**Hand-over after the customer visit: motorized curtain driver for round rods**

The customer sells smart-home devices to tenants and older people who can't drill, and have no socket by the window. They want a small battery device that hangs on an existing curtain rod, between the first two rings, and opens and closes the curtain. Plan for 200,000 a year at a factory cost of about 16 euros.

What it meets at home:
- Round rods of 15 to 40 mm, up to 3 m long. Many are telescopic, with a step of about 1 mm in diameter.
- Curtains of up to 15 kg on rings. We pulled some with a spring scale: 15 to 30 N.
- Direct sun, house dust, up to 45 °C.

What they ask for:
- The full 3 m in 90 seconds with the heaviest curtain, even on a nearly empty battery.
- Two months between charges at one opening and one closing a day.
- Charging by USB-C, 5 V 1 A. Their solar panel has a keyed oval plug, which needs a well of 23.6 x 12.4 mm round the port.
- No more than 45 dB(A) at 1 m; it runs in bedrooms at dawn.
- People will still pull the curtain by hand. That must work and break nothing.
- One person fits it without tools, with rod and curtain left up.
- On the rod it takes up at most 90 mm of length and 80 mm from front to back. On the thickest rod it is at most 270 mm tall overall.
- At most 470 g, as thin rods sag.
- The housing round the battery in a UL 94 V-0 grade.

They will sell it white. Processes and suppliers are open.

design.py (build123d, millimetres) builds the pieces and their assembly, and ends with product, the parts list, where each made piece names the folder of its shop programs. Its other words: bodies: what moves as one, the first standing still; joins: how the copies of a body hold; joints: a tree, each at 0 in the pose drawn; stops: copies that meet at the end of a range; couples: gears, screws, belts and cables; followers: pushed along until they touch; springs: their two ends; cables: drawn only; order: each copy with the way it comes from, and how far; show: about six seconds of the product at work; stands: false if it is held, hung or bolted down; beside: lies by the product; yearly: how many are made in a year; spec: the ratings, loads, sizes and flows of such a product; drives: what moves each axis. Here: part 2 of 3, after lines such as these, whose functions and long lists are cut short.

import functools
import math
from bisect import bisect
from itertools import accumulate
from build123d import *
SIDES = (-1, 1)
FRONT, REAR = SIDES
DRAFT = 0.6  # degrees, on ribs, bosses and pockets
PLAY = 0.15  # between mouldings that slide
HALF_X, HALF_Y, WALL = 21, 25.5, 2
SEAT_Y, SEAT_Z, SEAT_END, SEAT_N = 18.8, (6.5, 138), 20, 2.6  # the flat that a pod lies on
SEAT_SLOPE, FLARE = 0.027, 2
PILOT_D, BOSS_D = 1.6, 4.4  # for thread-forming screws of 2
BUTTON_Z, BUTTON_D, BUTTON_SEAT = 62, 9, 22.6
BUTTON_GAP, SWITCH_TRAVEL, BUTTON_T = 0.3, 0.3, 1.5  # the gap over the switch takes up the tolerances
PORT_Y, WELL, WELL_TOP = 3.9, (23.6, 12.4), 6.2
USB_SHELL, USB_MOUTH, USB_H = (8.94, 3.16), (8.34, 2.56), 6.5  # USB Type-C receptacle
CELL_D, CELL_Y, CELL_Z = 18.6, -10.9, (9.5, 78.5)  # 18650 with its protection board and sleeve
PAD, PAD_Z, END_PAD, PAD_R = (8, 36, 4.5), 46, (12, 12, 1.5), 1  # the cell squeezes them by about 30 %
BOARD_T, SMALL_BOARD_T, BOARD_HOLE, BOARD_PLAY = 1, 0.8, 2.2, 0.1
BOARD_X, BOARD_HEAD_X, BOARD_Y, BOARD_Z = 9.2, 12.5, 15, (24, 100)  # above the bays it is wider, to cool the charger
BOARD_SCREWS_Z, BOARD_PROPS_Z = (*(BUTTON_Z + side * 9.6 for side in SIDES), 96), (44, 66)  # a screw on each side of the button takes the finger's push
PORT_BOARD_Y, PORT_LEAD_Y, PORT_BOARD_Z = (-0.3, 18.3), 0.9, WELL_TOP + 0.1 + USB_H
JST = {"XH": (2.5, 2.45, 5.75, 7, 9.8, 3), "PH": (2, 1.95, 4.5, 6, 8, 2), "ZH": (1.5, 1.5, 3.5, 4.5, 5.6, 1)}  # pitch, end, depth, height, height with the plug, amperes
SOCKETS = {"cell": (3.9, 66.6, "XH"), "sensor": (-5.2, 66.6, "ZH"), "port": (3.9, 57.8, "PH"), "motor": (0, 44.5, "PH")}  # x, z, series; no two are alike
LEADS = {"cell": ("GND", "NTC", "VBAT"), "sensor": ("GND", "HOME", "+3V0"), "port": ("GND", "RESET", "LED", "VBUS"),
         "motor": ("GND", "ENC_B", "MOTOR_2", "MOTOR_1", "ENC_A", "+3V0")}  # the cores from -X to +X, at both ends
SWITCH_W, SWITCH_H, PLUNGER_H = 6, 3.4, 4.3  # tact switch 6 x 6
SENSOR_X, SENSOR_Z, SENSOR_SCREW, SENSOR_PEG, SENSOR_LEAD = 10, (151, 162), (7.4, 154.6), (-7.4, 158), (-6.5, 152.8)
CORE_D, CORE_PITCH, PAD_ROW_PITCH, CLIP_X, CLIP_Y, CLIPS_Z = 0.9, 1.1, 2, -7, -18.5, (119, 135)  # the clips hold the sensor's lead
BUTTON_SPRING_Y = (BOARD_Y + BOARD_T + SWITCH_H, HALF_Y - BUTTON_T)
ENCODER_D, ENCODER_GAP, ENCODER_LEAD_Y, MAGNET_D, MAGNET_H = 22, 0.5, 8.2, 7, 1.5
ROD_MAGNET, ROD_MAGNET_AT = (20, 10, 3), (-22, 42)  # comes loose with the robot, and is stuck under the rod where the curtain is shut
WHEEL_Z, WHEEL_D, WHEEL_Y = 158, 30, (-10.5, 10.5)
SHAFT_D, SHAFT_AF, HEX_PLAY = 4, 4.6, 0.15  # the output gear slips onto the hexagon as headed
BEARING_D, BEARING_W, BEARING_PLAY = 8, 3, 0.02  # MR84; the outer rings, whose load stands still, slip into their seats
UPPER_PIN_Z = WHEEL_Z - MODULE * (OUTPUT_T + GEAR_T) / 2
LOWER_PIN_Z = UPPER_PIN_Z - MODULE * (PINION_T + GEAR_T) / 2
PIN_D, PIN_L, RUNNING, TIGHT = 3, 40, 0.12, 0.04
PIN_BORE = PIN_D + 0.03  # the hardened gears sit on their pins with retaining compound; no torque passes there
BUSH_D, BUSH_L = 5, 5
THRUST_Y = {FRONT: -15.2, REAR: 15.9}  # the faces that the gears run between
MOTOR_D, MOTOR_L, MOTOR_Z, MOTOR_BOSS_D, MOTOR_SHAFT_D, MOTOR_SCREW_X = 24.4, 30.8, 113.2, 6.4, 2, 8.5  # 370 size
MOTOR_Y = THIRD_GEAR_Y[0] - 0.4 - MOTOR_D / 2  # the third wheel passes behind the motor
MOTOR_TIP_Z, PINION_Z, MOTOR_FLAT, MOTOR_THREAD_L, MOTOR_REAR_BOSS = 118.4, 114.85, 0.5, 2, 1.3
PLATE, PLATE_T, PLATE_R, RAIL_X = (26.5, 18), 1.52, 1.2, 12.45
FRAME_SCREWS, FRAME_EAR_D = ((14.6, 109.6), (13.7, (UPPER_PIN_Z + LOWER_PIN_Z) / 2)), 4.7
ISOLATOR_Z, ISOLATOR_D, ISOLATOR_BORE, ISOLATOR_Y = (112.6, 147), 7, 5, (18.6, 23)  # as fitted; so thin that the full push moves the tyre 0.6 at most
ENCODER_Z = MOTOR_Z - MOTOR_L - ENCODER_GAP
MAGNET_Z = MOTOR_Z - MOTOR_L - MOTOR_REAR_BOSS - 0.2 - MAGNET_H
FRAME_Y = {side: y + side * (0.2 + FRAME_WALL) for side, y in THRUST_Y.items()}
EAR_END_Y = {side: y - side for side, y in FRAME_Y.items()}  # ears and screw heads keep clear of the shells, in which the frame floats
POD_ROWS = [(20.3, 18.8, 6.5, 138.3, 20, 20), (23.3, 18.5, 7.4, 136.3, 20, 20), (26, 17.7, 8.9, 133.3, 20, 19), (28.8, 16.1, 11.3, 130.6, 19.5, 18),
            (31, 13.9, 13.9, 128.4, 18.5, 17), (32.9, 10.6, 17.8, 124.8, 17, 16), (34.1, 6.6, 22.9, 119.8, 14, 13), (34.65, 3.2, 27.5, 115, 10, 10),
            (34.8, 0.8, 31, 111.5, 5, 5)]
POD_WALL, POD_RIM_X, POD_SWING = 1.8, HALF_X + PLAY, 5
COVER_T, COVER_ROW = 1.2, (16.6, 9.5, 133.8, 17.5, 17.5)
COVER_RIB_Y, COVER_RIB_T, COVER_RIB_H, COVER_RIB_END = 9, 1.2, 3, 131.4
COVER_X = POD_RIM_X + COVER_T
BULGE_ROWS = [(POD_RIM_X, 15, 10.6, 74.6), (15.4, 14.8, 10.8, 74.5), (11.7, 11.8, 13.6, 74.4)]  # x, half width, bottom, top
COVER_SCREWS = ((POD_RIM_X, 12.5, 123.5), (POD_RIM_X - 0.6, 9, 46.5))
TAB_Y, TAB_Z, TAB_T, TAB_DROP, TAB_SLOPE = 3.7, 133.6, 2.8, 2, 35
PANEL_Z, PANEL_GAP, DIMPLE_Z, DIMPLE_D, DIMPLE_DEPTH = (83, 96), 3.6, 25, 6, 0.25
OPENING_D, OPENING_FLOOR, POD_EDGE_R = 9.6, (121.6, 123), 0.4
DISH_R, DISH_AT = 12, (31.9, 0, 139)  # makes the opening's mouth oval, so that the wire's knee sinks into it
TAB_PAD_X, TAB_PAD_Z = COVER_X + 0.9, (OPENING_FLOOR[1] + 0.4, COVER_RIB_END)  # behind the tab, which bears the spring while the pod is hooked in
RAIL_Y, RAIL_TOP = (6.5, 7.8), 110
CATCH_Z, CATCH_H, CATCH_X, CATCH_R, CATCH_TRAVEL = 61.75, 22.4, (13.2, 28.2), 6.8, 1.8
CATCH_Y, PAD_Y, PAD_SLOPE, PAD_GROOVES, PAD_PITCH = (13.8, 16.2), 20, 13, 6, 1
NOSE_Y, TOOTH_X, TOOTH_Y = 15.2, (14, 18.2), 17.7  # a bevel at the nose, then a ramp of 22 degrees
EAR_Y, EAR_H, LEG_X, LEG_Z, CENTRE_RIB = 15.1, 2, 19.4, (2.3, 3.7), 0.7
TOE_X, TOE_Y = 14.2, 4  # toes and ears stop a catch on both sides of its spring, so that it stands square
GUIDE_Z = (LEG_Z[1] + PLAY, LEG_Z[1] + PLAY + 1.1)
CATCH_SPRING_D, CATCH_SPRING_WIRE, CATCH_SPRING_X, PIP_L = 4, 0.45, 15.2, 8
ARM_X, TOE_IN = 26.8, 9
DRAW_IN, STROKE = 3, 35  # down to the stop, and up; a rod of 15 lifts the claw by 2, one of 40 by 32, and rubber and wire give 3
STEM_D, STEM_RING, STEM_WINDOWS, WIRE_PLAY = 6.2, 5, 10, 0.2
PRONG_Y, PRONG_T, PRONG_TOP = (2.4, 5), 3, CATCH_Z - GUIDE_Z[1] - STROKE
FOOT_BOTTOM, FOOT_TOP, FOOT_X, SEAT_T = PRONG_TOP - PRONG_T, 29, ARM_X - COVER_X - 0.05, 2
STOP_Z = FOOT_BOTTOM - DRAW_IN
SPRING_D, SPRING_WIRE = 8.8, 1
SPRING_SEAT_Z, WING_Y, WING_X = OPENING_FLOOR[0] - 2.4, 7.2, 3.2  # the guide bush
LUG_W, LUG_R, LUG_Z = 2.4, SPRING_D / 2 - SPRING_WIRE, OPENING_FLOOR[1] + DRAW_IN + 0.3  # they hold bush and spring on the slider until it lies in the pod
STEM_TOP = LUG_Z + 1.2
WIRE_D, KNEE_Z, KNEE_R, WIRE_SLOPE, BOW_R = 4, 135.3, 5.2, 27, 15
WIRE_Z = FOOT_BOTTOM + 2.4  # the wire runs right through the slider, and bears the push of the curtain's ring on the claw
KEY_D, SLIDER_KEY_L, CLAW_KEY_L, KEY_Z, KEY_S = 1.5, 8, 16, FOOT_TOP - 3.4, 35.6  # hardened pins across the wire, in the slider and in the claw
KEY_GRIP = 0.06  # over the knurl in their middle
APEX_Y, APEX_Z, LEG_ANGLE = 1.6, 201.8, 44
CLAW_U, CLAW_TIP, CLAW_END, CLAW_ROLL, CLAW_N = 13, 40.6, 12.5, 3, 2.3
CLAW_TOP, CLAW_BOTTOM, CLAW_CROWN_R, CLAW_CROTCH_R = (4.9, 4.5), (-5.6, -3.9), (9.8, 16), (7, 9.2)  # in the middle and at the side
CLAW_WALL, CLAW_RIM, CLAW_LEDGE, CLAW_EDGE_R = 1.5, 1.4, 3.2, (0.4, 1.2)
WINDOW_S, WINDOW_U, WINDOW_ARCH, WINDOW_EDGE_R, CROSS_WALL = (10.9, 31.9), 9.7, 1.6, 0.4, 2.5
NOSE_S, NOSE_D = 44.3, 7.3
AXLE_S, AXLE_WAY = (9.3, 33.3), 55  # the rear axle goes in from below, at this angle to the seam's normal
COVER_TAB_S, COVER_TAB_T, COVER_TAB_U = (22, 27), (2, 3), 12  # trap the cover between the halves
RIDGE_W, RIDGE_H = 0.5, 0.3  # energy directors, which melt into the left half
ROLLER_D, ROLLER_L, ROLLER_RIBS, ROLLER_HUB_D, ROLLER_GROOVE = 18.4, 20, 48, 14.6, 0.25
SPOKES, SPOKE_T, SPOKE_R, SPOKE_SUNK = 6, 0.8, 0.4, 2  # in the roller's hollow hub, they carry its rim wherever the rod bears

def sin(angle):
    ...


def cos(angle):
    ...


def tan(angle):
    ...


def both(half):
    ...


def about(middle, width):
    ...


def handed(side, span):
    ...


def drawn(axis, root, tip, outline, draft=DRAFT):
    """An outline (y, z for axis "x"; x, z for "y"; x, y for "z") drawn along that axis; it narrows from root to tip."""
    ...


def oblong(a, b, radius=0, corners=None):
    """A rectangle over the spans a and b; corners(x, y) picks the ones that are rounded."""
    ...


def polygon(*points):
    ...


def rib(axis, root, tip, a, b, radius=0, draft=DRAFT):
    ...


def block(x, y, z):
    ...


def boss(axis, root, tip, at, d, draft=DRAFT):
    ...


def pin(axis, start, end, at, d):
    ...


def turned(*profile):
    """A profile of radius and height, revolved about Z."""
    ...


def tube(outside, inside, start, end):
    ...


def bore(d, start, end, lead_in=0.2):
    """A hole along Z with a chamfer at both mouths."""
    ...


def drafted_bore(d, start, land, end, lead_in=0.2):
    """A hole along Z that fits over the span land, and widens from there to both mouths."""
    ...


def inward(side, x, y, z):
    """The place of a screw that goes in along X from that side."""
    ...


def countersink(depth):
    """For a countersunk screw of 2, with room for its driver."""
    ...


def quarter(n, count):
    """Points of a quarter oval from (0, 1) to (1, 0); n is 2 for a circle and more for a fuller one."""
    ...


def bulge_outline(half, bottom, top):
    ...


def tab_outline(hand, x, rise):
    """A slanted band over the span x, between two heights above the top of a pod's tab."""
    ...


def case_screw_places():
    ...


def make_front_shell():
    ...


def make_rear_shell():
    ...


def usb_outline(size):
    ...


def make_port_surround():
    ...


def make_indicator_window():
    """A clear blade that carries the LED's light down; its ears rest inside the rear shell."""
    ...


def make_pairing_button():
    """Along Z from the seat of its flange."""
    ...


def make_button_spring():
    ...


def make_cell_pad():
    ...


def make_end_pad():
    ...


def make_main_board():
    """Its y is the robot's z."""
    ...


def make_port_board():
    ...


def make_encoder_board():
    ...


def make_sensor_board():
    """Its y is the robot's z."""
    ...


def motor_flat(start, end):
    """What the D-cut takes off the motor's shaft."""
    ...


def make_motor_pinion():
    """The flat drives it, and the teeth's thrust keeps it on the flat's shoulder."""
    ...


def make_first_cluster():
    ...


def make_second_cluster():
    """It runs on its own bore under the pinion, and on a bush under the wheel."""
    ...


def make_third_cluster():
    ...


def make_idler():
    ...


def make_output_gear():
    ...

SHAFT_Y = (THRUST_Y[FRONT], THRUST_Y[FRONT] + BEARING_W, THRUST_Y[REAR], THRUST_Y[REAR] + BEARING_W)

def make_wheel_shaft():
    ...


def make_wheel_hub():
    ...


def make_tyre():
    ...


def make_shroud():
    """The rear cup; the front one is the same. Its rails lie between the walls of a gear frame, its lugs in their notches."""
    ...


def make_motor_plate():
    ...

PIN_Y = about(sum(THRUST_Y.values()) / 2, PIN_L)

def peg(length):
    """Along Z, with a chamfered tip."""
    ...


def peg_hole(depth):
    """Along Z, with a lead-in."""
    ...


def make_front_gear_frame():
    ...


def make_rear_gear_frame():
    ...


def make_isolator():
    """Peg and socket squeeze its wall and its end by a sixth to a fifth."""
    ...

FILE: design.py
# Pods, drawn for the right side

def pod_ring(x, half, bottom, top, low_end, high_end):
    straight, steps = (0.06, 0.2, 0.5, 0.8, 0.94), 2 * ([1] * 6 + [1.3, 2.6, 4.6, 4.6, 2.6, 1.3] + [1] * 6)
    low, high = bottom + low_end, top - high_end
    edge = [*((half * a, low - low_end * b) for a, b in quarter(SEAT_N, 6)), *((half, low + f * (high - low)) for f in straight),
            *((half * a, high + high_end * b) for a, b in quarter(SEAT_N, 6)[::-1])]
    points = [Vector(x, y, z) for y, z in edge] + [Vector(x, -y, z) for y, z in edge[-2:0:-1]]
    return Wire([Edge.make_spline(points, periodic=True, parameters=[0, *accumulate(steps)])])


def pod_parting():
    """All on the main unit's side of the pod's rim."""
    edge = POD_RIM_X - SEAT_SLOPE * 60
    return drawn("z", -40, 200, polygon((-20, -60), (edge, -60), (POD_RIM_X, 0), (edge, 60), (-20, 60)), 0)


@functools.cache
def pod_body(wall=0):
    """The pod, or what lies wall under its skin."""
    root, depth = POD_ROWS[0][0], POD_ROWS[-1][0] - POD_ROWS[0][0]
    return Solid.make_loft([pod_ring(root + (x - root) * (1 - wall / depth), half * (1 - wall / SEAT_Y), bottom + 1.1 * wall, top - 1.4 * wall, low - wall, high - wall)
                            for x, half, bottom, top, low, high in POD_ROWS])


def u_slot(d, z):
    """Round the arm's axis, and open toward the cover."""
    reach = ARM_X - HALF_X + 2
    with BuildSketch() as outline:
        with BuildLine():
            edge = Polyline((ARM_X, d / 2), (ARM_X - reach, d / 2 + reach * tan(DRAFT)), (ARM_X - reach, -d / 2 - reach * tan(DRAFT)), (ARM_X, -d / 2))
            ThreePointArc(edge @ 1, (ARM_X + d / 2, 0), edge @ 0)
        make_face()
    return drawn("z", *z, outline.face(), 0)


def catch_outline(start, grow=0):
    """x, and z from the catch's middle."""
    return oblong((start, CATCH_X[1] + grow), both(CATCH_H / 2 + grow), CATCH_R + grow, lambda x, z: x > ARM_X)


def pod_openings():
    notch = catch_outline(HALF_X - 2, 0.2).moved(Pos(0, CATCH_Z))
    return [u_slot(OPENING_D, (OPENING_FLOOR[1], SEAT_Z[1] + 4)), *(drawn("y", side * (CATCH_Y[0] - 2), side * (SEAT_Y + 3), notch, 0) for side in SIDES)]


@functools.cache
def pod_ribs():
    root, tip = POD_ROWS[-1][0], COVER_X + 0.05
    with BuildPart() as ribs:
        add(rib("x", root, tip, both(OPENING_D / 2 + 1.4), (OPENING_FLOOR[0] - 0.05, SEAT_Z[1])))
        add(rib("x", COVER_X, TAB_PAD_X + PLAY, both(COVER_RIB_Y), (TAB_PAD_Z[0] - 0.2, TAB_PAD_Z[1] + 0.2)), mode=Mode.SUBTRACT)
        lead_in = polygon((tip, SPRING_SEAT_Z), (tip + 3, SPRING_SEAT_Z), (tip + 3, OPENING_FLOOR[0] - 0.4), (tip, OPENING_FLOOR[0] + 0.5))  # takes the spring's load off the slider's lugs
        add([drawn("y", *both(OPENING_D), lead_in, 0), u_slot(2 * FOOT_X + 0.04, (SPRING_SEAT_Z, OPENING_FLOOR[1] + 1))], mode=Mode.SUBTRACT)
        add(rib("x", root, tip, both(RAIL_Y[1] - 0.3), (STOP_Z - 1.3, STOP_Z + 0.06)))
        add(rib("x", root, tip, both(0.6), (SEAT_Z[0], STOP_Z - 0.5)))  # backs the stop when the arm springs home
        add(rib("x", root, ARM_X + FOOT_X + PLAY, both(0.6), (STOP_Z + 4, FOOT_TOP + STROKE + 1)))  # the slider's foot runs on it
        for side in SIDES:
            add(rib("x", root, tip, handed(side, RAIL_Y), (STOP_Z - 2, RAIL_TOP)))
            add(rib("x", root, LEG_X + PLAY, handed(side, RAIL_Y), about(CATCH_Z, 2 * GUIDE_Z[1])))  # holds a catch's legs down
            add([rib("x", ARM_X, tip, handed(side, (EAR_Y, SEAT_Y)), (CATCH_Z + way * (CATCH_H / 2 + 0.4), CATCH_Z + way * (CATCH_H / 2 + EAR_H + 0.2))) for way in SIDES])
            for x, y, z in COVER_SCREWS:
                add(boss("x", root, COVER_X, (side * y, z), BOSS_D + 0.3))
                add(pin("x", COVER_X, x + 6.6, (side * y, z), PILOT_D), mode=Mode.SUBTRACT)
        add(pod_body(POD_WALL / 2).fuse(block((0, POD_ROWS[0][0]), both(SEAT_Y), SEAT_Z)), mode=Mode.INTERSECT)
    return ribs.solids()


def pod_dish(grow=0):
    return Solid.make_sphere(DISH_R + grow, Plane(DISH_AT, x_dir=(1, 0, 0)))


def make_pod_shell():
    with BuildPart() as part:
        add(pod_body())
        add(pod_parting(), mode=Mode.SUBTRACT)
        fillet([e for e in part.edges() if e.bounding_box().size.Y > 1 and e.bounding_box().max.X < POD_RIM_X + 0.01], POD_EDGE_R)
        add(pod_body(POD_WALL), mode=Mode.SUBTRACT)
        add(pod_ribs())
        add([*pod_openings(), pod_dish()], mode=Mode.SUBTRACT)
    return part.part


def bulge(wall=0):
    rows = [(x + wall * (k > 0) + COVER_T * (wall > 0 and k == 0), half - wall, bottom + wall, top - wall) for k, (x, half, bottom, top) in enumerate(BULGE_ROWS)]
    with BuildPart() as feature:
        loft([Plane.YZ.offset(x) * bulge_outline(half, bottom, top) for x, half, bottom, top in rows], ruled=True)
    return feature.part


def catch_windows():
    return [rib("x", COVER_X + 1, BULGE_ROWS[-1][0] - 1, handed(side, (CATCH_Y[0] - CATCH_TRAVEL - 1.7, SEAT_Y + 2)), about(CATCH_Z, CATCH_H + 0.7)) for side in SIDES]


def cover_screw_places():
    return [inward(-1, -x, side * y, z) for x, y, z in COVER_SCREWS for side in SIDES]


def tab(y, rise):
    return drawn("y", *y, tab_outline(1, (POD_RIM_X - (TAB_DROP + 0.3) / tan(TAB_SLOPE), POD_RIM_X), rise), 0)


def bulge_ribs():
    """Guides of the catches, steps that their toes hook behind, seat of their springs, ledges under their ears, wells of the lower screws, and ribs past the windows."""
    floor, roof, (x, y, z) = BULGE_ROWS[-1][0] + COVER_T, BULGE_ROWS[-1][3], COVER_SCREWS[1]
    guide, sill = sum(GUIDE_Z) / 2, CATCH_Z - CATCH_H / 2 - 0.5
    with BuildPart() as ribs:
        add([rib("x", floor, LEG_X, both(CATCH_Y[0] - 3.2), (CATCH_Z + way * (GUIDE_Z[0] - 0.05), CATCH_Z + way * GUIDE_Z[1])) for way in SIDES])
        add(rib("x", floor, LEG_X, both(CENTRE_RIB + 0.03), about(CATCH_Z, 2 * GUIDE_Z[0] + 1)))
        add(rib("x", floor, LEG_X - 0.4, both(0.6), (FOOT_TOP, roof)))
        for side in SIDES:
            add([rib("x", floor, TOE_X - 0.1, handed(side, (TOE_Y, CATCH_Y[0] - 3.6)), (CATCH_Z + way * LEG_Z[0], CATCH_Z + way * guide)) for way in SIDES])
            add(rib("x", floor, LEG_X - 0.4, about(side * COVER_RIB_Y, COVER_RIB_T), (z, CATCH_Z - guide)))
            add(boss("x", floor, COVER_X, (side * y, z), 6.5))
            add(rib("x", floor, COVER_X, handed(side, (y, SEAT_Y)), (sill - 1.3, sill)))
        add(bulge(COVER_T / 2), mode=Mode.INTERSECT)
    return ribs.solids()


def cover_stringers():
    """Two ribs from the catches' guides over the bulge's roof up to the tab."""
    floor, roof, root, top = BULGE_ROWS[-1][0] + COVER_T, BULGE_ROWS[-1][3] - COVER_T / 2, COVER_X - COVER_T / 2, COVER_X + COVER_RIB_H
    start, slope = CATCH_Z + sum(GUIDE_Z) / 2, COVER_RIB_H + 0.7
    outline = polygon((floor, start), (LEG_X - 0.4, start), (top, start + slope), (top, COVER_RIB_END - slope), (COVER_X, COVER_RIB_END), (root, COVER_RIB_END), (root, roof), (floor, roof))
    with BuildPart() as ribs:
        add([rib("x", floor - 1, top + 1, about(side * COVER_RIB_Y, COVER_RIB_T + 0.04), (CATCH_Z, SEAT_Z[1])) for side in SIDES])
        add(drawn("y", *both(SEAT_Y), outline, 0), mode=Mode.INTERSECT)
    return ribs.solids()


def make_pod_cover():
    with BuildPart() as part:
        extrude(Face(pod_ring(POD_RIM_X, *COVER_ROW)), COVER_T, dir=(1, 0, 0))
        add(bulge())
        add(bulge(COVER_T), mode=Mode.SUBTRACT)
        add(catch_windows(), mode=Mode.SUBTRACT)
        # Forked tab, which slants up into the main unit's wall; the pod swings about it
        add(tab(both(TAB_Y), (-TAB_T * 2 / 3, 0)))
        add([rib("x", COVER_X, TAB_PAD_X, both(COVER_RIB_Y), TAB_PAD_Z), rib("x", COVER_X, TAB_PAD_X, both(OPENING_D / 2 - 0.3), (TAB_PAD_Z[1] - 1, TAB_Z - 0.4))])
        add([tab(handed(side, (TAB_Y - 1.4, TAB_Y)), (-TAB_T, 0)) for side in SIDES])
        # Thumb panel with its grip bar, fixed
        add(drawn("x", POD_RIM_X, POD_RIM_X + 0.3, oblong((-SEAT_Y, 0), PANEL_Z, 3), 0), mode=Mode.SUBTRACT)
        add(drawn("x", POD_RIM_X + 0.3, POD_RIM_X + 0.15, oblong((-COVER_ROW[0] + 0.2, -PANEL_GAP), PANEL_Z, 3, lambda y, z: y > -SEAT_Y / 2), 0))
        add(rib("x", POD_RIM_X + 0.3, POD_RIM_X, about(-8, 1.2), about(sum(PANEL_Z) / 2, 8), 0.5, 0))
        add(pin("x", 0, BULGE_ROWS[-1][0] + DIMPLE_DEPTH, (0, DIMPLE_Z), DIMPLE_D), mode=Mode.SUBTRACT)
        # A pad behind the guide bush hands the arm's push on to the main unit's wall
        add(rib("x", POD_RIM_X, HALF_X - 1, both(WING_Y), (SPRING_SEAT_Z - 1, OPENING_FLOOR[1] + 1), 1, 0) - Pos(0.02 - PLAY, 0, 0) * pod_parting())
        add([*bulge_ribs(), *cover_stringers()])
        x, y, z = COVER_SCREWS[1]
        add([boss("x", BULGE_ROWS[-1][0], x, (side * y, z), 4.4) for side in SIDES], mode=Mode.SUBTRACT)
        add([place * countersink(2) for place in cover_screw_places()], mode=Mode.SUBTRACT)
    return part.part


def catch_hollow(grow=0):
    """Behind the pad."""
    outline = oblong((COVER_X - grow, CATCH_X[1] - 1.5 + grow), both(CATCH_H / 2 - 1.8 + grow), 4 + grow, lambda x, z: x > COVER_X)
    return drawn("y", CATCH_Y[0], CATCH_Y[1] + 0.9 + grow, outline)


def toe_reliefs():
    """What leaves a toe standing at the end of each leg."""
    return [block((0, TOE_X), (TOE_Y, CATCH_Y[0]), handed(way, (LEG_Z[0] - 0.2, LEG_Z[1] + 1))) for way in SIDES]


def make_catch():
    """For the rear of the right pod, about its middle height."""
    start = POD_RIM_X - 0.2
    face = Plane((start, PAD_Y, 0), x_dir=(cos(PAD_SLOPE), -sin(PAD_SLOPE), 0), z_dir=(sin(PAD_SLOPE), cos(PAD_SLOPE), 0))
    with BuildPart() as pad:
        add(drawn("y", CATCH_Y[0], PAD_Y + 1, catch_outline(start)))
        split(bisect_by=face, keep=Keep.BOTTOM)
        rim = pad.faces().sort_by(Axis.Y)[-1].edges().sort_by(Axis.X)[1:]
        fillet(rim, 1)
        with BuildSketch(face):
            for x in (0.7 + k * PAD_PITCH for k in range(PAD_GROOVES)):
                with Locations((x, 0)):
                    SlotOverall(CATCH_H - 2 * CATCH_R + 2 * math.sqrt((CATCH_R - 1.4) ** 2 - max(x - 0.6, 0) ** 2), 0.4, rotation=90)
        extrude(amount=-0.25, dir=(0, 1, 0), mode=Mode.SUBTRACT)
    with BuildPart() as part:
        add(pad.part)
        add(rib("y", *CATCH_Y, (CATCH_X[0], start + 1), both(CATCH_H / 2 - 0.3)))
        add(drawn("z", *both(CATCH_H), polygon((CATCH_X[0], NOSE_Y), (TOOTH_X[0], CATCH_Y[1]), (CATCH_X[0], CATCH_Y[1])), 0), mode=Mode.SUBTRACT)
        add(rib("y", CATCH_Y[0], EAR_Y, (COVER_X + 0.1, COVER_X + 2.5), both(CATCH_H / 2 + EAR_H)))
        add(catch_hollow(), mode=Mode.SUBTRACT)
        ramp = polygon((TOOTH_X[0], CATCH_Y[1]), (TOOTH_X[1], CATCH_Y[1]), (TOOTH_X[1], TOOTH_Y), (TOOTH_X[1] - 0.5, TOOTH_Y))
        for way in SIDES:
            add(drawn("z", way * 0.7, way * (CATCH_H / 2 - 1.5), ramp, 0))
            add(rib("y", CATCH_Y[0], CENTRE_RIB + CATCH_TRAVEL, (BULGE_ROWS[-1][0] + COVER_T + 0.05, LEG_X), handed(way, LEG_Z)))
        add(toe_reliefs(), mode=Mode.SUBTRACT)
        add(boss("y", CATCH_Y[0], CATCH_Y[0] - PIP_L, (CATCH_SPRING_X, 0), CATCH_SPRING_D - 2 * CATCH_SPRING_WIRE - 0.2, 2))
    return part.part


def slider_rings():
    """The wire's bore at the foot, and at the top with its lead-in."""
    r, top = (WIRE_D + WIRE_PLAY) / 2, STEM_TOP - STEM_RING
    return [pin("z", WIRE_Z - 0.2, FOOT_TOP + 1, (0, 0), 2 * r), turned((0, top), (r, top), (r, STEM_TOP - 0.3), (r + 0.3, STEM_TOP), (0, STEM_TOP))]


def slider_windows():
    """Side and span of each; they open by turns to either side, and together form the wire's way between the rings."""
    pitch = (STEM_TOP - STEM_RING - FOOT_TOP - 1) / STEM_WINDOWS
    return [(SIDES[k % 2], about(FOOT_TOP + 1 + (k + 0.5) * pitch, pitch + 0.4)) for k in range(STEM_WINDOWS)]


def make_slider():
    """On the arm's axis: a sleeve in which the wire swivels, a seat for the spring that runs between the pod's rails, and two prongs that stop it."""
    swing, half = SLIDER_KEY_L / 2 * sin(TOE_IN) + KEY_D / 2 * cos(TOE_IN) + 0.02, (WIRE_D + WIRE_PLAY) / 2 + 0.05
    tip, seat = BULGE_ROWS[-1][0] + COVER_T + PLAY - ARM_X, FOOT_TOP - SEAT_T
    with BuildPart() as part:
        add([rib("x", 0, side * FOOT_X, both(RAIL_Y[0] - PLAY / 2), (seat, FOOT_TOP)) for side in SIDES])
        chamfer(part.faces().sort_by(Axis.X)[-1].edges().group_by(SortBy.LENGTH)[0], 2.8)
        add(pin("z", WIRE_Z - 0.2, STEM_TOP, (0, 0), STEM_D))
        add([rib("x", 0, side * (FOOT_X - 0.2), both(PRONG_Y[0] + 0.2), (KEY_Z - 2, seat + 0.2)) for side in SIDES])
        add(pin("z", LUG_Z, STEM_TOP, (0, 0), 2 * LUG_R) & block(both(STEM_D), both(LUG_W / 2), (LUG_Z, STEM_TOP)))
        for y in (handed(side, PRONG_Y) for side in SIDES):
            add([rib("x", 0, tip, y, (FOOT_BOTTOM, PRONG_TOP)), rib("x", 0, -FOOT_X + 0.1, y, (FOOT_BOTTOM, seat + 0.2))])
        # The windows end in the round of the wire's way, as square corners would cut through the stem
        add([pin("z", FOOT_TOP + 0.9, STEM_TOP - STEM_RING + 0.1, (0, 0), 2 * half),
             *(rib("x", side * STEM_D / 2, -side * 0.2, both(half + 0.05), span) for side, span in slider_windows())], mode=Mode.SUBTRACT)
        add(slider_rings(), mode=Mode.SUBTRACT)
        add(block(both(FOOT_X), both(swing), about(KEY_Z - 0.1, KEY_D + 0.2)), mode=Mode.SUBTRACT)
    return part.part


def make_guide_bush():
    """On the arm's axis: the slider's one guide at the top, and the spring's seat. Its wings bear under the pod's top rib and on the cover;
    turned a quarter, its keyways pass the slider's lugs."""
    span = (SPRING_SEAT_Z, OPENING_FLOOR[1])
    with BuildPart() as part:
        add(drawn("z", *span, oblong(both(FOOT_X), both(FOOT_X), FOOT_X - 0.05, lambda x, y: x > 0), 0))
        add(drawn("z", SPRING_SEAT_Z, OPENING_FLOOR[0], oblong((-FOOT_X, WING_X), both(WING_Y), 2, lambda x, y: x > 0), 0))
        add([bore(STEM_D + PLAY, *span, 0.25), block(both(LUG_W / 2 + 0.1), both(LUG_R + 0.1), span)], mode=Mode.SUBTRACT)
    return part.part


def make_clamp_spring():
    with BuildPart() as part:
        add(tube(SPRING_D, SPRING_D - 2 * SPRING_WIRE, 0, SPRING_SEAT_Z - FOOT_TOP))
    return part.part


def make_catch_spring():
    with BuildPart() as part:
        add(tube(CATCH_SPRING_D, CATCH_SPRING_D - 2 * CATCH_SPRING_WIRE, 0, CATCH_Y[0] - CENTRE_RIB))
    return part.part


# Wire arm and claw

def on_leg(side, s, t, u=0):
    return Vector(u, side * (s * cos(LEG_ANGLE) + t * sin(LEG_ANGLE)), t * cos(LEG_ANGLE) - s * sin(LEG_ANGLE))


def above_leg(point):
    """Its t, on the leg that it lies on."""
    return max(point.dot(on_leg(side, 0, 1)) for side in SIDES)


def leg_place(side):
    """x across the claw, y = -side * t, z = s."""
    return Location(Plane((0, 0, 0), x_dir=(1, 0, 0), z_dir=on_leg(side, 1, 0)))


def leg_span(side, t):
    return handed(-side, t)


def wire_corners():
    """Where the straights of the wire meet; its last straight is the axle of the front roller."""
    apex = Vector(0, APEX_Y, APEX_Z)
    out = (APEX_Z - KNEE_Z - APEX_Y * tan(LEG_ANGLE)) / (tan(WIRE_SLOPE) + tan(LEG_ANGLE))
    return [Vector(0, 0, WIRE_Z), Vector(0, 0, KNEE_Z), Vector(0, -out, KNEE_Z + out * tan(WIRE_SLOPE)), apex + on_leg(FRONT, AXLE_S[0], 0)]


def key_places():
    """Middles of the cross pins in the slider and in the claw."""
    return [Vector(0, 0, KEY_Z), Vector(0, APEX_Y, APEX_Z) + on_leg(FRONT, KEY_S, 0)]


def make_wire_arm():
    with BuildPart() as part:
        with BuildLine() as path:
            FilletPolyline(*wire_corners(), radius=[KNEE_R, BOW_R])
        with BuildSketch(Plane.XY.offset(WIRE_Z)):
            Circle(WIRE_D / 2)
        sweep(path=path.line)
        chamfer([f.edge() for f in part.faces().filter_by(GeomType.PLANE)], 0.3)
        add([pin("x", -WIRE_D, WIRE_D, (p.Y, p.Z), KEY_D) for p in key_places()], mode=Mode.SUBTRACT)
    return part.part


def across(pair, u, power=2):
    """A size of the claw at u, from its values in the middle and at the side; the part that grows evenly is the draft."""
    f = abs(u) / CLAW_U
    return pair[0] + (pair[1] - pair[0]) * f ** power if abs(pair[1] - pair[0]) > 2 else pair[0] + (pair[1] - pair[0]) * f ** power * 0.6 + (pair[1] - pair[0]) * f * 0.4


def v_band(u, length, top, bottom, roll=0):
    """A section of the claw at u: a V between the surfaces top and bottom, each (t, radius at the apex)."""
    def v_line(t, radius, end):
        bend = (radius - t) * tan(LEG_ANGLE)
        a, b = (on_leg(side, bend, t, u) for side in SIDES)
        return [Edge.make_line(on_leg(FRONT, end, t, u), a), Edge.make_three_point_arc(a, (u, 0, (t - radius) / cos(LEG_ANGLE) + radius), b), Edge.make_line(b, on_leg(REAR, end, t, u))]

    def tip(side):
        a, b = on_leg(side, length, top[0], u), on_leg(side, length - roll, bottom[0], u)
        return Edge.make_three_point_arc(a, on_leg(side, length - roll / 4, (top[0] + bottom[0]) / 2, u), b) if roll else Edge.make_line(a, b)

    return Wire([*v_line(*top, length), tip(REAR), *v_line(*bottom, length - roll), tip(FRONT)])


def claw_plan(inset):
    """u and the legs' length there, round the tips."""
    return [((CLAW_U - inset) * a / quarter(CLAW_N, 9)[-2][0], CLAW_TIP - CLAW_END + (CLAW_END - inset) * b - 0.2 * a) for a, b in quarter(CLAW_N, 9)[:-1]]


def claw_top(u, depth=0):
    return across(CLAW_TOP, u) - depth, across(CLAW_CROWN_R, u) - depth


def claw_bottom(u, depth=0):
    return across(CLAW_BOTTOM, u, 4) + depth, across(CLAW_CROTCH_R, u) + depth


def ledge_t(u):
    return CLAW_LEDGE - tan(DRAFT) * (CLAW_U - CLAW_RIM - abs(u))


@functools.cache
def claw_body():
    """The left half of the claw with the nose that the wire enters."""
    r = NOSE_D / 2
    nose = turned((0, CLAW_TIP - 3), (r + 0.8, CLAW_TIP - 3), (r + 0.8, CLAW_TIP - 0.6), (r + 0.2, CLAW_TIP + 0.6), (r, NOSE_S - 0.3), (r - 0.3, NOSE_S), (0, NOSE_S))
    with BuildPart() as body:
        add(Solid.make_loft([v_band(-u, length, claw_top(u), claw_bottom(u), CLAW_ROLL) for u, length in claw_plan(0)]))
        flank = body.faces().sort_by(Axis.X)[0].edges().sort_by(SortBy.LENGTH)[2:]
        tips = [e for e in body.edges() if e.bounding_box().size.X > 1 and abs((e @ 0.5).Y) > CLAW_TIP / 2]
        for way, radius in zip((1, -1), CLAW_EDGE_R):
            fillet([e for e in (*flank, *tips) if way * above_leg(e @ 0) > 0], radius)
        add(leg_place(FRONT) * (nose & block((-CLAW_U, 0), both(CLAW_U), (0, NOSE_S))))
    return body.part


@functools.cache
def claw_hollows():
    """The room inside a half, open at the top, and the recess for the cover."""
    edge_r = claw_top(CLAW_U - CLAW_RIM)[1] - CLAW_TOP[1] + CLAW_LEDGE
    room = Solid.make_loft([v_band(-u, length, (8 - u / 50, 14), claw_bottom(u, CLAW_WALL), CLAW_ROLL - 0.4) for u, length in claw_plan(CLAW_RIM + 1.1)])
    recess = Solid.make_loft([v_band(-u, length, (9 - u / 50, 14), (ledge_t(u), edge_r)) for u, length in claw_plan(CLAW_RIM)])
    return [room, recess]

@functools.cache
def claw_walls():
    """Cross walls that carry the axles, and bosses for the cross pin and the pegs."""
    with BuildPart() as walls:
        for side in SIDES:
            add([leg_place(side) * rib("x", -CLAW_U, 0, leg_span(side, (-6, 2.95)), (AXLE_S[0] - 1.25, WINDOW_S[0] + 0.5)),
                 leg_place(side) * rib("x", -CLAW_U, 0, leg_span(side, (-6, 3.1)), (WINDOW_S[1] - 0.5, WINDOW_S[1] + CROSS_WALL)),
                 leg_place(side) * boss("x", -CLAW_U, 0, (0, KEY_S), WIRE_D + 2 if side == FRONT else 4.2)])
        add(boss("x", -CLAW_U, 0, claw_peg_places()[0], 4))
        add(Solid.make_loft([v_band(0.2 - u, length, (8, 14), claw_bottom(u, CLAW_WALL / 2), CLAW_ROLL - 0.2) for u, length in claw_plan(CLAW_RIM + 0.3)]), mode=Mode.INTERSECT)
    return walls.solids()


def claw_peg_places():
    peg = on_leg(REAR, KEY_S, 0)
    return [(0, -3.4), (peg.Y, peg.Z)]


@functools.cache
def claw_windows():
    lean = WINDOW_U * tan(DRAFT)
    with BuildSketch() as window:
        add(polygon((1, WINDOW_S[0] - lean), (-WINDOW_U, WINDOW_S[0]), (-WINDOW_U, WINDOW_S[1]), (1, WINDOW_S[1] + lean)))
        fillet(window.vertices().group_by(Axis.X)[0], 1.4)
    return [leg_place(side) * drawn("y", *leg_span(side, (-7, CLAW_LEDGE + 0.5)), window.face(), 0) for side in SIDES]


def claw_seats():
    """Of the wire, the rear axle and the cross pin."""
    r = WIRE_D / 2
    return [leg_place(FRONT) * turned((0, AXLE_S[0] - 0.1), (r, AXLE_S[0] - 0.1), (r, NOSE_S - 2), (r + 0.5, NOSE_S), (0, NOSE_S)),
            leg_place(REAR) * pin("z", AXLE_S[0] - 0.1, AXLE_S[1] + 0.1, (0, 0), WIRE_D),
            leg_place(FRONT) * Location((0, 0, KEY_S), (0, -90, 0)) * turned((0, 0), (KEY_D / 2 + 0.25, 0), (KEY_D / 2 + 0.25, r + 0.1), (KEY_D / 2 + 0.02, r + 0.4),
                                                                              (KEY_D / 2 + 0.02, CLAW_KEY_L / 2 + 0.2), (0, CLAW_KEY_L / 2 + 0.2))]


def cover_tabs(hand, play=0):
    """On one flank; their upper ends stand upright, for the cover's mould."""
    (start, end), (low, high) = COVER_TAB_S, COVER_TAB_T
    corners = ((start - 2 * play, high + play), (start + 1.1 * (high - low) - play, low - play), (end + play, low - play), (end + play, high + play))
    root = ((start - 0.5 - 2 * play, CLAW_LEDGE + 0.25), corners[1], corners[2], (end + play, CLAW_LEDGE + 0.25))
    reach = ((corners, COVER_TAB_U + 2 * play), (root, CLAW_U - CLAW_RIM - 0.1 + 2.2 * play))
    return [leg_place(side) * drawn("x", hand * (WINDOW_U + 0.3 - 8 * play), hand * u, polygon(*((-side * t, s) for s, t in outline)), 0) for side in SIDES for outline, u in reach]


@functools.cache
def claw_half():
    with BuildPart() as part:
        add(claw_body())
        for hollow in claw_hollows():
            add(hollow, mode=Mode.SUBTRACT)
        add(claw_walls())
        add(claw_windows(), mode=Mode.SUBTRACT)
        add([*claw_seats(), *cover_tabs(-1, 0.05)], mode=Mode.SUBTRACT)
    return part.part


def claw_peg_place(at):
    return Location((0, *at), (0, -90, 0))


def make_left_claw_half():
    r = WIRE_D / 2
    way_in = polygon((0, 0), (-r * sin(AXLE_WAY), r * cos(AXLE_WAY)), (0, r / cos(AXLE_WAY)))
    with BuildPart() as part:
        add(claw_half())
        add(leg_place(REAR) * drawn("z", AXLE_S[0] - 0.1, AXLE_S[1] + 0.1, way_in, 0), mode=Mode.SUBTRACT)
        add([claw_peg_place(at) * peg_hole(2.8) for at in claw_peg_places()], mode=Mode.SUBTRACT)
    return part.part


def weld_ridges():
    """On the seam: round the crotch, under both tips, over the axles' seats, and on both sides of the nose."""
    (t, radius), over = claw_bottom(0, CLAW_WALL / 2), WIRE_D / 2 + 0.55
    section = lambda at: polygon((0, at - RIDGE_W / 2), (0, at + RIDGE_W / 2), (-RIDGE_H, at))
    runs = [(side, *run) for side in SIDES for run in ((t, WINDOW_S[1] + 0.6, KEY_S + 1), (over, AXLE_S[0] - 0.8, WINDOW_S[0] - 0.4), (over, WINDOW_S[1] + 0.4, WINDOW_S[1] + CROSS_WALL - 0.3))]
    runs += [(FRONT, way * (NOSE_D / 2 - 0.8), CLAW_TIP - 1, NOSE_S - 1) for way in SIDES]
    with BuildPart() as crotch:
        revolve(Location((0, 0, 0), (60, 0, 0)) * section(radius), Axis.X, 60)
    return [Pos(0, 0, (t - radius) / cos(LEG_ANGLE)) * crotch.part, *(leg_place(side) * drawn("z", start, end, section(-side * at), 0) for side, at, start, end in runs)]


def make_right_claw_half():
    with BuildPart() as part:
        mirror(claw_half(), about=Plane.YZ)
        add([*(claw_peg_place(at) * peg(2.4) for at in claw_peg_places()), *weld_ridges()])
    return part.part


def cover_window():
    """Arched toward the apex."""
    half, start = WINDOW_U - 0.1, WINDOW_S[0] + 0.3
    with BuildSketch() as outline:
        with BuildLine():
            sides = Polyline((-half, start), (-half, WINDOW_S[1]), (half, WINDOW_S[1]), (half, start))
            ThreePointArc(sides @ 1, (0, start - WINDOW_ARCH), sides @ 0)
        make_face()
        fillet(outline.vertices(), 1.4)
    return outline.face()


def cover_windows():
    """Wider toward the top."""
    return [leg_place(side) * drawn("y", *leg_span(side, (CLAW_LEDGE - 1.5, CLAW_TOP[0] + 1)), cover_window(), -6) for side in SIDES]


def make_claw_cover():
    plan = claw_plan(CLAW_RIM + 0.06)
    rows = [(-u, length) for u, length in plan[:0:-1]] + plan
    with BuildPart() as part:
        add(Solid.make_loft([v_band(u, length, claw_top(u), (ledge_t(u), claw_top(u)[1] - CLAW_TOP[1] + CLAW_LEDGE)) for u, length in rows]))
        add(cover_windows(), mode=Mode.SUBTRACT)
        fillet([e for e in part.edges(Select.NEW) if above_leg(e @ 0.5) > CLAW_LEDGE + 1], WINDOW_EDGE_R)
        add([*cover_tabs(-1), *cover_tabs(1)])
    return part.part


ROLLER_S = about(sum(WINDOW_S) / 2, ROLLER_L)


def roller_hub_rim():
    """The ridge in the middle keys the tread."""
    r, middle = ROLLER_HUB_D / 2, sum(ROLLER_S) / 2
    return [(r - 0.15, ROLLER_S[0] + 0.4), (r, middle - 2), (r + 0.4, middle), (r, middle + 2), (r - 0.15, ROLLER_S[1] - 0.4)]


def make_roller_hub():
    """Along s; closed toward the tip of the leg."""
    start, end, r = WINDOW_S[0] + PLAY, WINDOW_S[1] - PLAY, WIRE_D / 2 + 1.3
    rim = roller_hub_rim()
    sleeve, inside, spokes_s = r + 0.05, rim[0][0] - 1.25, rim[0][1] + SPOKE_SUNK
    with BuildSketch() as pockets:
        Circle(inside)
        Circle(sleeve, mode=Mode.SUBTRACT)
        with PolarLocations(inside, SPOKES):
            Rectangle(2 * inside, SPOKE_T, mode=Mode.SUBTRACT)
        fillet(pockets.vertices(), SPOKE_R)
    with BuildPart() as part:
        add(turned((0, start), (r, start), (sleeve, spokes_s), (inside, spokes_s), (inside + 0.05, rim[0][1]), *rim,
                   (rim[-1][0] - 1, rim[-1][1] - 0.4), (r, rim[-1][1] - 0.4), (r - 0.2, end), (0, end)))
        add([drawn("z", spokes_s, rim[-1][1] - 1.8, pocket) for pocket in pockets.faces()], mode=Mode.SUBTRACT)
        add(drafted_bore(WIRE_D + WIRE_PLAY, start, about(sum(ROLLER_S) / 2, 5.6), end, 0.3), mode=Mode.SUBTRACT)
    return part.part


def make_roller_tread():
    rim, r = roller_hub_rim(), ROLLER_D / 2
    with BuildPart() as part:
        add(turned((rim[0][0], ROLLER_S[0]), *rim, (rim[-1][0], ROLLER_S[1]), (r, ROLLER_S[1]), (r, ROLLER_S[0])))
        fillet(part.edges().filter_by(GeomType.CIRCLE).group_by(SortBy.RADIUS)[-1], 1.2)
        with BuildSketch():
            with PolarLocations(r, ROLLER_RIBS):
                Polygon((-ROLLER_GROOVE, -0.06), (0.1, -0.25), (0.1, 0.25), (-ROLLER_GROOVE, 0.06), align=None)
        extrude(amount=WINDOW_S[1], mode=Mode.SUBTRACT)
    return part.part


# Bought parts

def make_motor():
    """From its front face."""
    with BuildPart() as part:
        add(pin("z", -MOTOR_L, 0, (0, 0), MOTOR_D))
        fillet(part.edges().filter_by(GeomType.CIRCLE), 0.6)
        add(pin("z", -MOTOR_L - MOTOR_REAR_BOSS, PLATE_T, (0, 0), MOTOR_BOSS_D))
        add([block(about(hand * MOTOR_SCREW_X, 0.4), both(0.75), (-MOTOR_L - 2.2, -MOTOR_L)) for hand in SIDES])
        add([pin("z", -MOTOR_L + 3, -MOTOR_THREAD_L - 0.5, (0, 0), 17), pin("z", -MOTOR_L - 3, 3, (0, 0), MOTOR_SHAFT_D + 0.04)], mode=Mode.SUBTRACT)
        add([pin("z", -MOTOR_THREAD_L, 0, (hand * MOTOR_SCREW_X, 0), 3) for hand in SIDES], mode=Mode.SUBTRACT)
    return part.part


def make_motor_rotor():
    with BuildPart() as part:
        add(pin("z", MAGNET_Z - MOTOR_Z, MOTOR_TIP_Z - MOTOR_Z, (0, 0), MOTOR_SHAFT_D))
        add([pin("z", -MOTOR_L + 9, -6, (0, 0), 16.4), pin("z", -MOTOR_L + 3.1, -MOTOR_THREAD_L - 0.6, (0, 0), 5)])
        add(motor_flat(PINION_Z - MOTOR_Z, MOTOR_TIP_Z - MOTOR_Z), mode=Mode.SUBTRACT)
    return part.part


def make_ring(outside, inside, width):
    with BuildPart() as part:
        add(tube(outside, inside, 0, width))
    return part.part


def make_bush():
    with BuildPart() as part:
        add(pin("z", 0, BUSH_L, (0, 0), BUSH_D))
        chamfer(part.edges().filter_by(GeomType.CIRCLE), 0.15)
        add(bore(PIN_BORE, 0, BUSH_L, 0.25), mode=Mode.SUBTRACT)
    return part.part


def make_rod_magnet():
    with BuildPart() as part:
        add(rib("z", 0, ROD_MAGNET[2], both(ROD_MAGNET[0] / 2), both(ROD_MAGNET[1] / 2), 0.5, 0))
    return part.part


def make_dowel(d, length):
    with BuildPart() as part:
        add(pin("z", 0, length, (0, 0), d))
        chamfer(part.edges().filter_by(GeomType.CIRCLE), d / 10)
    return part.part


def make_cross_pin(length):
    r, (low, high) = KEY_D / 2, about(length / 2, WIRE_D - 0.9)
    with BuildPart() as part:
        add([make_dowel(KEY_D, length), turned((0, low - 0.3), (r, low - 0.3), (r + KEY_GRIP / 2, low), (r + KEY_GRIP / 2, high), (r, high + 0.3), (0, high + 0.3))])
    return part.part


def cross_recess(top, size):
    return [rib("z", top, top - 0.4 * size, *spans, draft=8) for spans in ((both(size / 2), both(size / 9)), (both(size / 9), both(size / 2)))]


def make_pan_screw(d, length, head_d, head_h, point):
    with BuildPart() as part:
        add(turned((0, -length), (d / 10 if point > 1 else d / 2 - point, -length), (d / 2, point - length), (d / 2, 0), (head_d / 2, 0), (head_d / 2, head_h / 2), (head_d / 3, head_h), (0, head_h)))
        add(cross_recess(head_h, d), mode=Mode.SUBTRACT)
    return part.part


def make_case_screw():
    with BuildPart() as part:
        add(turned((0, -6), (0.6, -6), (1, -5.4), (1, -1), (2, 0), (0, 0)))
        add(cross_recess(0, 2), mode=Mode.SUBTRACT)
    return part.part


def make_cell():
    with BuildPart() as part:
        add(pin("z", 0, CELL_Z[1] - CELL_Z[0], (0, 0), CELL_D))
        fillet(part.edges().filter_by(GeomType.CIRCLE), 0.6)
    return part.part


def socket_size(name):
    """Length, depth and height of that lead's socket, and its height with the plug."""
    pitch, end, depth, height, mated, _ = JST[SOCKETS[name][2]]
    return (len(LEADS[name]) - 1) * pitch + 2 * end, depth, height, mated


def plug_body(name, play=0):
    """With the key that lets it go in one way only."""
    length, depth, height, _ = socket_size(name)
    return [block(both(length / 2 - 0.55 + play), both(depth / 2 - 0.6 + play), (1.2, height)), block(both(0.8 + play), (0, depth / 2 + play), (2.7, height))]


def make_socket(name):
    length, depth, height, _ = socket_size(name)
    with BuildPart() as part:
        add(block(both(length / 2), both(depth / 2), (0, height)))
        add(plug_body(name, -0.015), mode=Mode.SUBTRACT)
    return part.part


def make_plug(name):
    length, depth, height, mated = socket_size(name)
    with BuildPart() as part:
        add(plug_body(name))
        add(block(both(length / 2 - 0.05), both(depth / 2), (height, mated)))
    return part.part


def make_usb_socket():
    with BuildPart() as part:
        add(drawn("z", 0, USB_H, usb_outline(USB_SHELL), 0))
        add(drawn("z", 0.3, USB_H, usb_outline(USB_MOUTH), 0), mode=Mode.SUBTRACT)
        add(block(both(3.35), both(0.35), (0, USB_H - 1.5)))
    return part.part


def make_switch():
    with BuildPart() as part:
        add(block(both(SWITCH_W / 2), both(SWITCH_W / 2), (0, SWITCH_H)))
        add([pin("z", 1.5 - SWITCH_TRAVEL, 2.3, (0, 0), 4.5), pin("z", 2, SWITCH_H, (0, 0), 3.6)], mode=Mode.SUBTRACT)
    return part.part


def make_switch_plunger():
    with BuildPart() as part:
        add(turned((0, 1.5), (2.2, 1.5), (2.2, 2.3), (1.75, 2.3), (1.75, PLUNGER_H), (0, PLUNGER_H)))
    return part.part


# Places

def along_y(y, z, x=0):
    return Location((x, y, z), (-90, 0, 0))


def facing_front(y, z, x=0):
    return Location((x, y, z), (90, 0, 0))


def pod_place(hand):
    return Location((0, 0, 0), (0, 0, 0 if hand > 0 else 180))


def arm_place(hand):
    return Location((hand * ARM_X, 0, 0), (0, 0, -hand * TOE_IN))


def claw_place(hand):
    return arm_place(hand) * Pos(0, APEX_Y, APEX_Z)


def catch_place(hand, side):
    return pod_place(hand) * Location((0, 0, CATCH_Z), (0 if side == hand else 180, 0, 0))


def spot(place, *at):
    return [round(v, 3) for v in (place * Pos(*at)).position]


def socket_place(name, height=0):
    return facing_front(BOARD_Y - height, SOCKETS[name][1], SOCKETS[name][0])


HANDS = {"right": 1, "left": -1}
ENDS = {"front": FRONT, "rear": REAR}
CORNERS = [(hand, side) for hand in HANDS.values() for side in SIDES]

if __name__ == "__main__":
    pod_shell, pod_cover, catch, catch_spring, slider, clamp_spring = make_pod_shell(), make_pod_cover(), make_catch(), make_catch_spring(), make_slider(), make_clamp_spring()
    wire_arm, right_half, left_half, claw_cover, hub, tread = make_wire_arm(), make_right_claw_half(), make_left_claw_half(), make_claw_cover(), make_roller_hub(), make_roller_tread()
    isolator, shroud, guide_bush, case_screw, axle = make_isolator(), make_shroud(), make_guide_bush(), make_case_screw(), make_dowel(WIRE_D, AXLE_S[1] - AXLE_S[0])
    slider_key, claw_key = make_cross_pin(SLIDER_KEY_L), make_cross_pin(CLAW_KEY_L)
    gear_pin, bush = make_dowel(PIN_D, PIN_L), make_bush()
    inner_ring, outer_ring = make_ring(5.4, SHAFT_D, BEARING_W), make_ring(BEARING_D, 5.5, BEARING_W)
    motor_screw, frame_screw = make_pan_screw(3, 3, 5.6, 2.4, 0.36), make_pan_screw(2.2, 22, 4.2, 1.83, 1.76)
    board_screw, sensor_screw = (make_pan_screw(2, length, 3.8, 1.66, 1.6) for length in (6, 5))
    hands = list(HANDS.values())
    assembly = Compound(children=[
        Location() * make_rear_shell(),  # Rear shell-1
        Location() * make_front_shell(),  # Front shell-1
        *[place * case_screw for place in case_screw_places()],  # Case screw
        Location() * make_port_surround(),  # Port surround-1
        Location() * make_indicator_window(),  # Indicator window-1
        Location((0, 0, PORT_BOARD_Z + BOARD_T), (0, 180, 0)) * make_port_board(),  # Port board-1
        Location((0, PORT_Y, PORT_BOARD_Z), (0, 180, 0)) * make_usb_socket(),  # USB socket-1
        along_y(BUTTON_SEAT, BUTTON_Z) * make_pairing_button(),  # Pairing button-1
        along_y(BUTTON_SPRING_Y[0], BUTTON_Z) * make_button_spring(),  # Button spring-1
        Location((0, BOARD_Y, 0), (90, 180, 0)) * make_main_board(),  # Main board-1
        along_y(BOARD_Y + BOARD_T, BUTTON_Z) * make_switch(),  # Pairing switch-1
        along_y(BOARD_Y + BOARD_T, BUTTON_Z) * make_switch_plunger(),  # Switch plunger-1
        socket_place("cell") * make_socket("cell"),  # Cell socket-1
        socket_place("sensor") * make_socket("sensor"),  # Sensor socket-1
        socket_place("port") * make_socket("port"),  # Port socket-1
        socket_place("motor") * make_socket("motor"),  # Motor socket-1
        socket_place("cell") * make_plug("cell"),  # Cell plug-1
        socket_place("sensor") * make_plug("sensor"),  # Sensor plug-1
        socket_place("port") * make_plug("port"),  # Port plug-1
        socket_place("motor") * make_plug("motor"),  # Motor plug-1
        *[facing_front(BOARD_Y, z) * board_screw for z in BOARD_SCREWS_Z],  # Board screw
        Location((0, CELL_Y, CELL_Z[0])) * make_cell(),  # Cell-1
        along_y(WALL - HALF_Y + 0.08, PAD_Z) * make_cell_pad(),  # Cell pad-1
        Location((0, CELL_Y, CELL_Z[0] - END_PAD[2])) * make_end_pad(),  # End pad-1
        Location() * make_rear_gear_frame(),  # Rear gear frame-1
        Location() * make_front_gear_frame(),  # Front gear frame-1
        *[facing_front(EAR_END_Y[FRONT], z, hand * x) * frame_screw for x, z in FRAME_SCREWS for hand in SIDES],  # Frame screw
        *[place(side * ISOLATOR_Y[0], z) * isolator for side, place in zip(SIDES, (facing_front, along_y)) for z in ISOLATOR_Z],  # Isolator
        facing_front(FRAME_Y[FRONT], 0) * make_sensor_board(),  # Sensor board-1
        facing_front(FRAME_Y[FRONT] - SMALL_BOARD_T, SENSOR_SCREW[1], SENSOR_SCREW[0]) * sensor_screw,  # Sensor screw-1
        Location((0, MOTOR_Y, MOTOR_Z)) * make_motor(),  # Motor-1
        Location((0, MOTOR_Y, MOTOR_Z)) * make_motor_rotor(),  # Motor rotor-1
        Location((0, MOTOR_Y, MOTOR_Z)) * make_motor_plate(),  # Motor plate-1
        *[Location((hand * MOTOR_SCREW_X, MOTOR_Y, MOTOR_Z + PLATE_T)) * motor_screw for hand in SIDES],  # Motor screw
        Location((0, MOTOR_Y, ENCODER_Z), (0, 180, 0)) * make_encoder_board(),  # Encoder board-1
        Location((0, MOTOR_Y, MAGNET_Z)) * make_ring(MAGNET_D, MOTOR_SHAFT_D + 0.04, MAGNET_H),  # Encoder magnet-1
        Location((0, MOTOR_Y, LOWER_PIN_Z)) * make_motor_pinion(),  # Motor pinion-1
        *[along_y(PIN_Y[0], z) * gear_pin for z in (LOWER_PIN_Z, UPPER_PIN_Z)],  # Gear pin
        *[along_y(y, z) * bush for y in (THRUST_Y[FRONT] - BUSH_L, THRUST_Y[REAR]) for z in (LOWER_PIN_Z, UPPER_PIN_Z)],  # Bush
        along_y(THRUST_Y[FRONT] + PLAY, UPPER_PIN_Z) * bush,  # Bush-5
        along_y(0, LOWER_PIN_Z) * make_first_cluster(),  # First cluster gear-1
        along_y(0, UPPER_PIN_Z) * make_second_cluster(),  # Second cluster gear-1
        along_y(0, LOWER_PIN_Z) * make_third_cluster(),  # Third cluster gear-1
        along_y(0, UPPER_PIN_Z) * make_idler(),  # Idler gear-1
        along_y(0, WHEEL_Z) * make_output_gear(),  # Output gear-1
        along_y(0, WHEEL_Z) * make_wheel_shaft(),  # Wheel shaft-1
        along_y(0, WHEEL_Z) * make_wheel_hub(),  # Wheel hub-1
        along_y(0, WHEEL_Z) * make_tyre(),  # Tyre-1
        *[pod_place(side) * shroud for side in SIDES],  # Wheel shroud
        *[along_y(y, WHEEL_Z) * inner_ring for y in SHAFT_Y[::2]],  # Bearing inner ring
        *[along_y(y, WHEEL_Z) * outer_ring for y in SHAFT_Y[::2]],  # Bearing outer ring
        *[pod_place(hand) * pod_shell for hand in hands],  # Pod shell
        *[pod_place(hand) * pod_cover for hand in hands],  # Pod cover
        *[pod_place(hand) * place * case_screw for hand in hands for place in cover_screw_places()],  # Cover screw
        *[catch_place(hand, side) * catch for hand, side in CORNERS],  # Catch
        *[catch_place(hand, side) * along_y(CENTRE_RIB, 0, CATCH_SPRING_X) * catch_spring for hand, side in CORNERS],  # Catch spring
        *[pod_place(hand) * Pos(ARM_X, 0, 0) * slider for hand in hands],  # Slider
        *[pod_place(hand) * Pos(ARM_X, 0, 0) * guide_bush for hand in hands],  # Guide bush
        *[Location((hand * ARM_X, 0, FOOT_TOP)) * clamp_spring for hand in hands],  # Clamp spring
        *[arm_place(hand) * wire_arm for hand in hands],  # Wire arm
        *[arm_place(hand) * Location(key_places()[0] - Vector(SLIDER_KEY_L / 2, 0, 0), (0, 90, 0)) * slider_key for hand in hands],  # Slider pin
        *[arm_place(hand) * Location(key_places()[1] - Vector(CLAW_KEY_L / 2, 0, 0), (0, 90, 0)) * claw_key for hand in hands],  # Claw pin
        *[claw_place(hand) * right_half for hand in hands],  # Right claw half
        *[claw_place(hand) * left_half for hand in hands],  # Left claw half
        *[claw_place(hand) * claw_cover for hand in hands],  # Claw cover
        *[claw_place(hand) * leg_place(REAR) * Pos(0, 0, AXLE_S[0]) * axle for hand in hands],  # Roller pin
        *[claw_place(hand) * leg_place(side) * hub for hand, side in CORNERS],  # Roller hub
        *[claw_place(hand) * leg_place(side) * tread for hand, side in CORNERS],  # Roller tread
        Location((*ROD_MAGNET_AT, 0)) * make_rod_magnet(),  # Rod magnet-1
    ])


def made(name, material, finish):
    return name, {"folder": name.lower().replace(" ", "_"), "material": material, "finish": finish}


def copies(name, *numbers):
    return [f"{name}-{n}" for n in numbers]


def put(names, way, travel, **more):
    return {"put": [names] if isinstance(names, str) else names, "from": list(way), "travel": travel, **more}


def hook_on(group, hand, catches):
    """Onto the tab of a pod, while that pod's catches are pressed in; by hand the pod is hooked in aslant and swung shut"""
    return {"put": [group], "path": [[-hand * TAB_DROP / tan(TAB_SLOPE), 0, TAB_DROP], [-hand * 30, 0, 0]], "aside": {f"Catch-{k}": [0, -side * CATCH_TRAVEL, 0] for k, side in zip(catches, SIDES)}}


def lead(name, *points):
    """The cores that end in that plug; a point is its place, its direction and the step from core to core."""
    ways = len(LEADS[name])
    plug = (spot(socket_place(name, socket_size(name)[3]), 0, 0, 0), (0, 1, 0), plug_step(name))
    return [{"d": CORE_D, "finish": f"{colour} plastic", "through": [["main unit", Vector(at) + Vector(step) * (k - (ways - 1) / 2), way] for at, way, step in (*points, plug)]}
            for k, colour in enumerate(("black", *("white", "yellow", "blue", "green")[:ways - 2], "red"))]


def plug_step(name):
    return JST[SOCKETS[name][2]][0], 0, 0


def jst(name, part):
    series, ways = SOCKETS[name][2], len(LEADS[name])
    return {"bought": f"JST {series} {part}, {ways} ways, keyed, {JST[series][5]} A", "material": "PA6", "finish": NATURAL, "grams": round(0.015 * ways * JST[series][0] ** 2, 2)}


SPREAD, CLOSE = (PAD_ROW_PITCH, 0, 0), (CORE_PITCH, 0, 0)
WHITE, HOUSING, NATURAL = "#f2f2f2 plastic", "PC-ABS V0", "#ece8dc plastic"
CLAW_PLASTIC = "PBT-GF30 V0"
UP, DOWN, FORWARD, BACK = (0, 0, 1), (0, 0, -1), (0, -1, 0), (0, 1, 0)
MOTOR = "brushed DC motor 370, 3.6 V 4.9 W, 0.8 ohm, 7000 rpm idle, 6 mN m rated at 1.35 A, with D-cut shaft and rear shaft"
BEARING, SWITCH = "ball bearing MR84ZZ 4 x 8 x 3", "tact switch 6 x 6 x 4.3, 2.6 N, 12 V 50 mA"
CASE_SCREW = {"bought": "countersunk thread-forming screw 2 x 6 for plastics, cross recess", "material": "steel", "finish": "zinc steel", "grams": 0.15,
              "threads": [{"male": True, "d": 2, "pitch": -0.9, "from": [0, 0, -1], "to": [0, 0, -6]}]}
GEARS = (("idler", "Idler gear-1", UPPER_PIN_Z), ("third cluster", "Third cluster gear-1", LOWER_PIN_Z), ("second cluster", "Second cluster gear-1", UPPER_PIN_Z),
         ("first cluster", "First cluster gear-1", LOWER_PIN_Z))
bodies, joints, joins, stops, springs, modules = {}, [], [], [], [], []
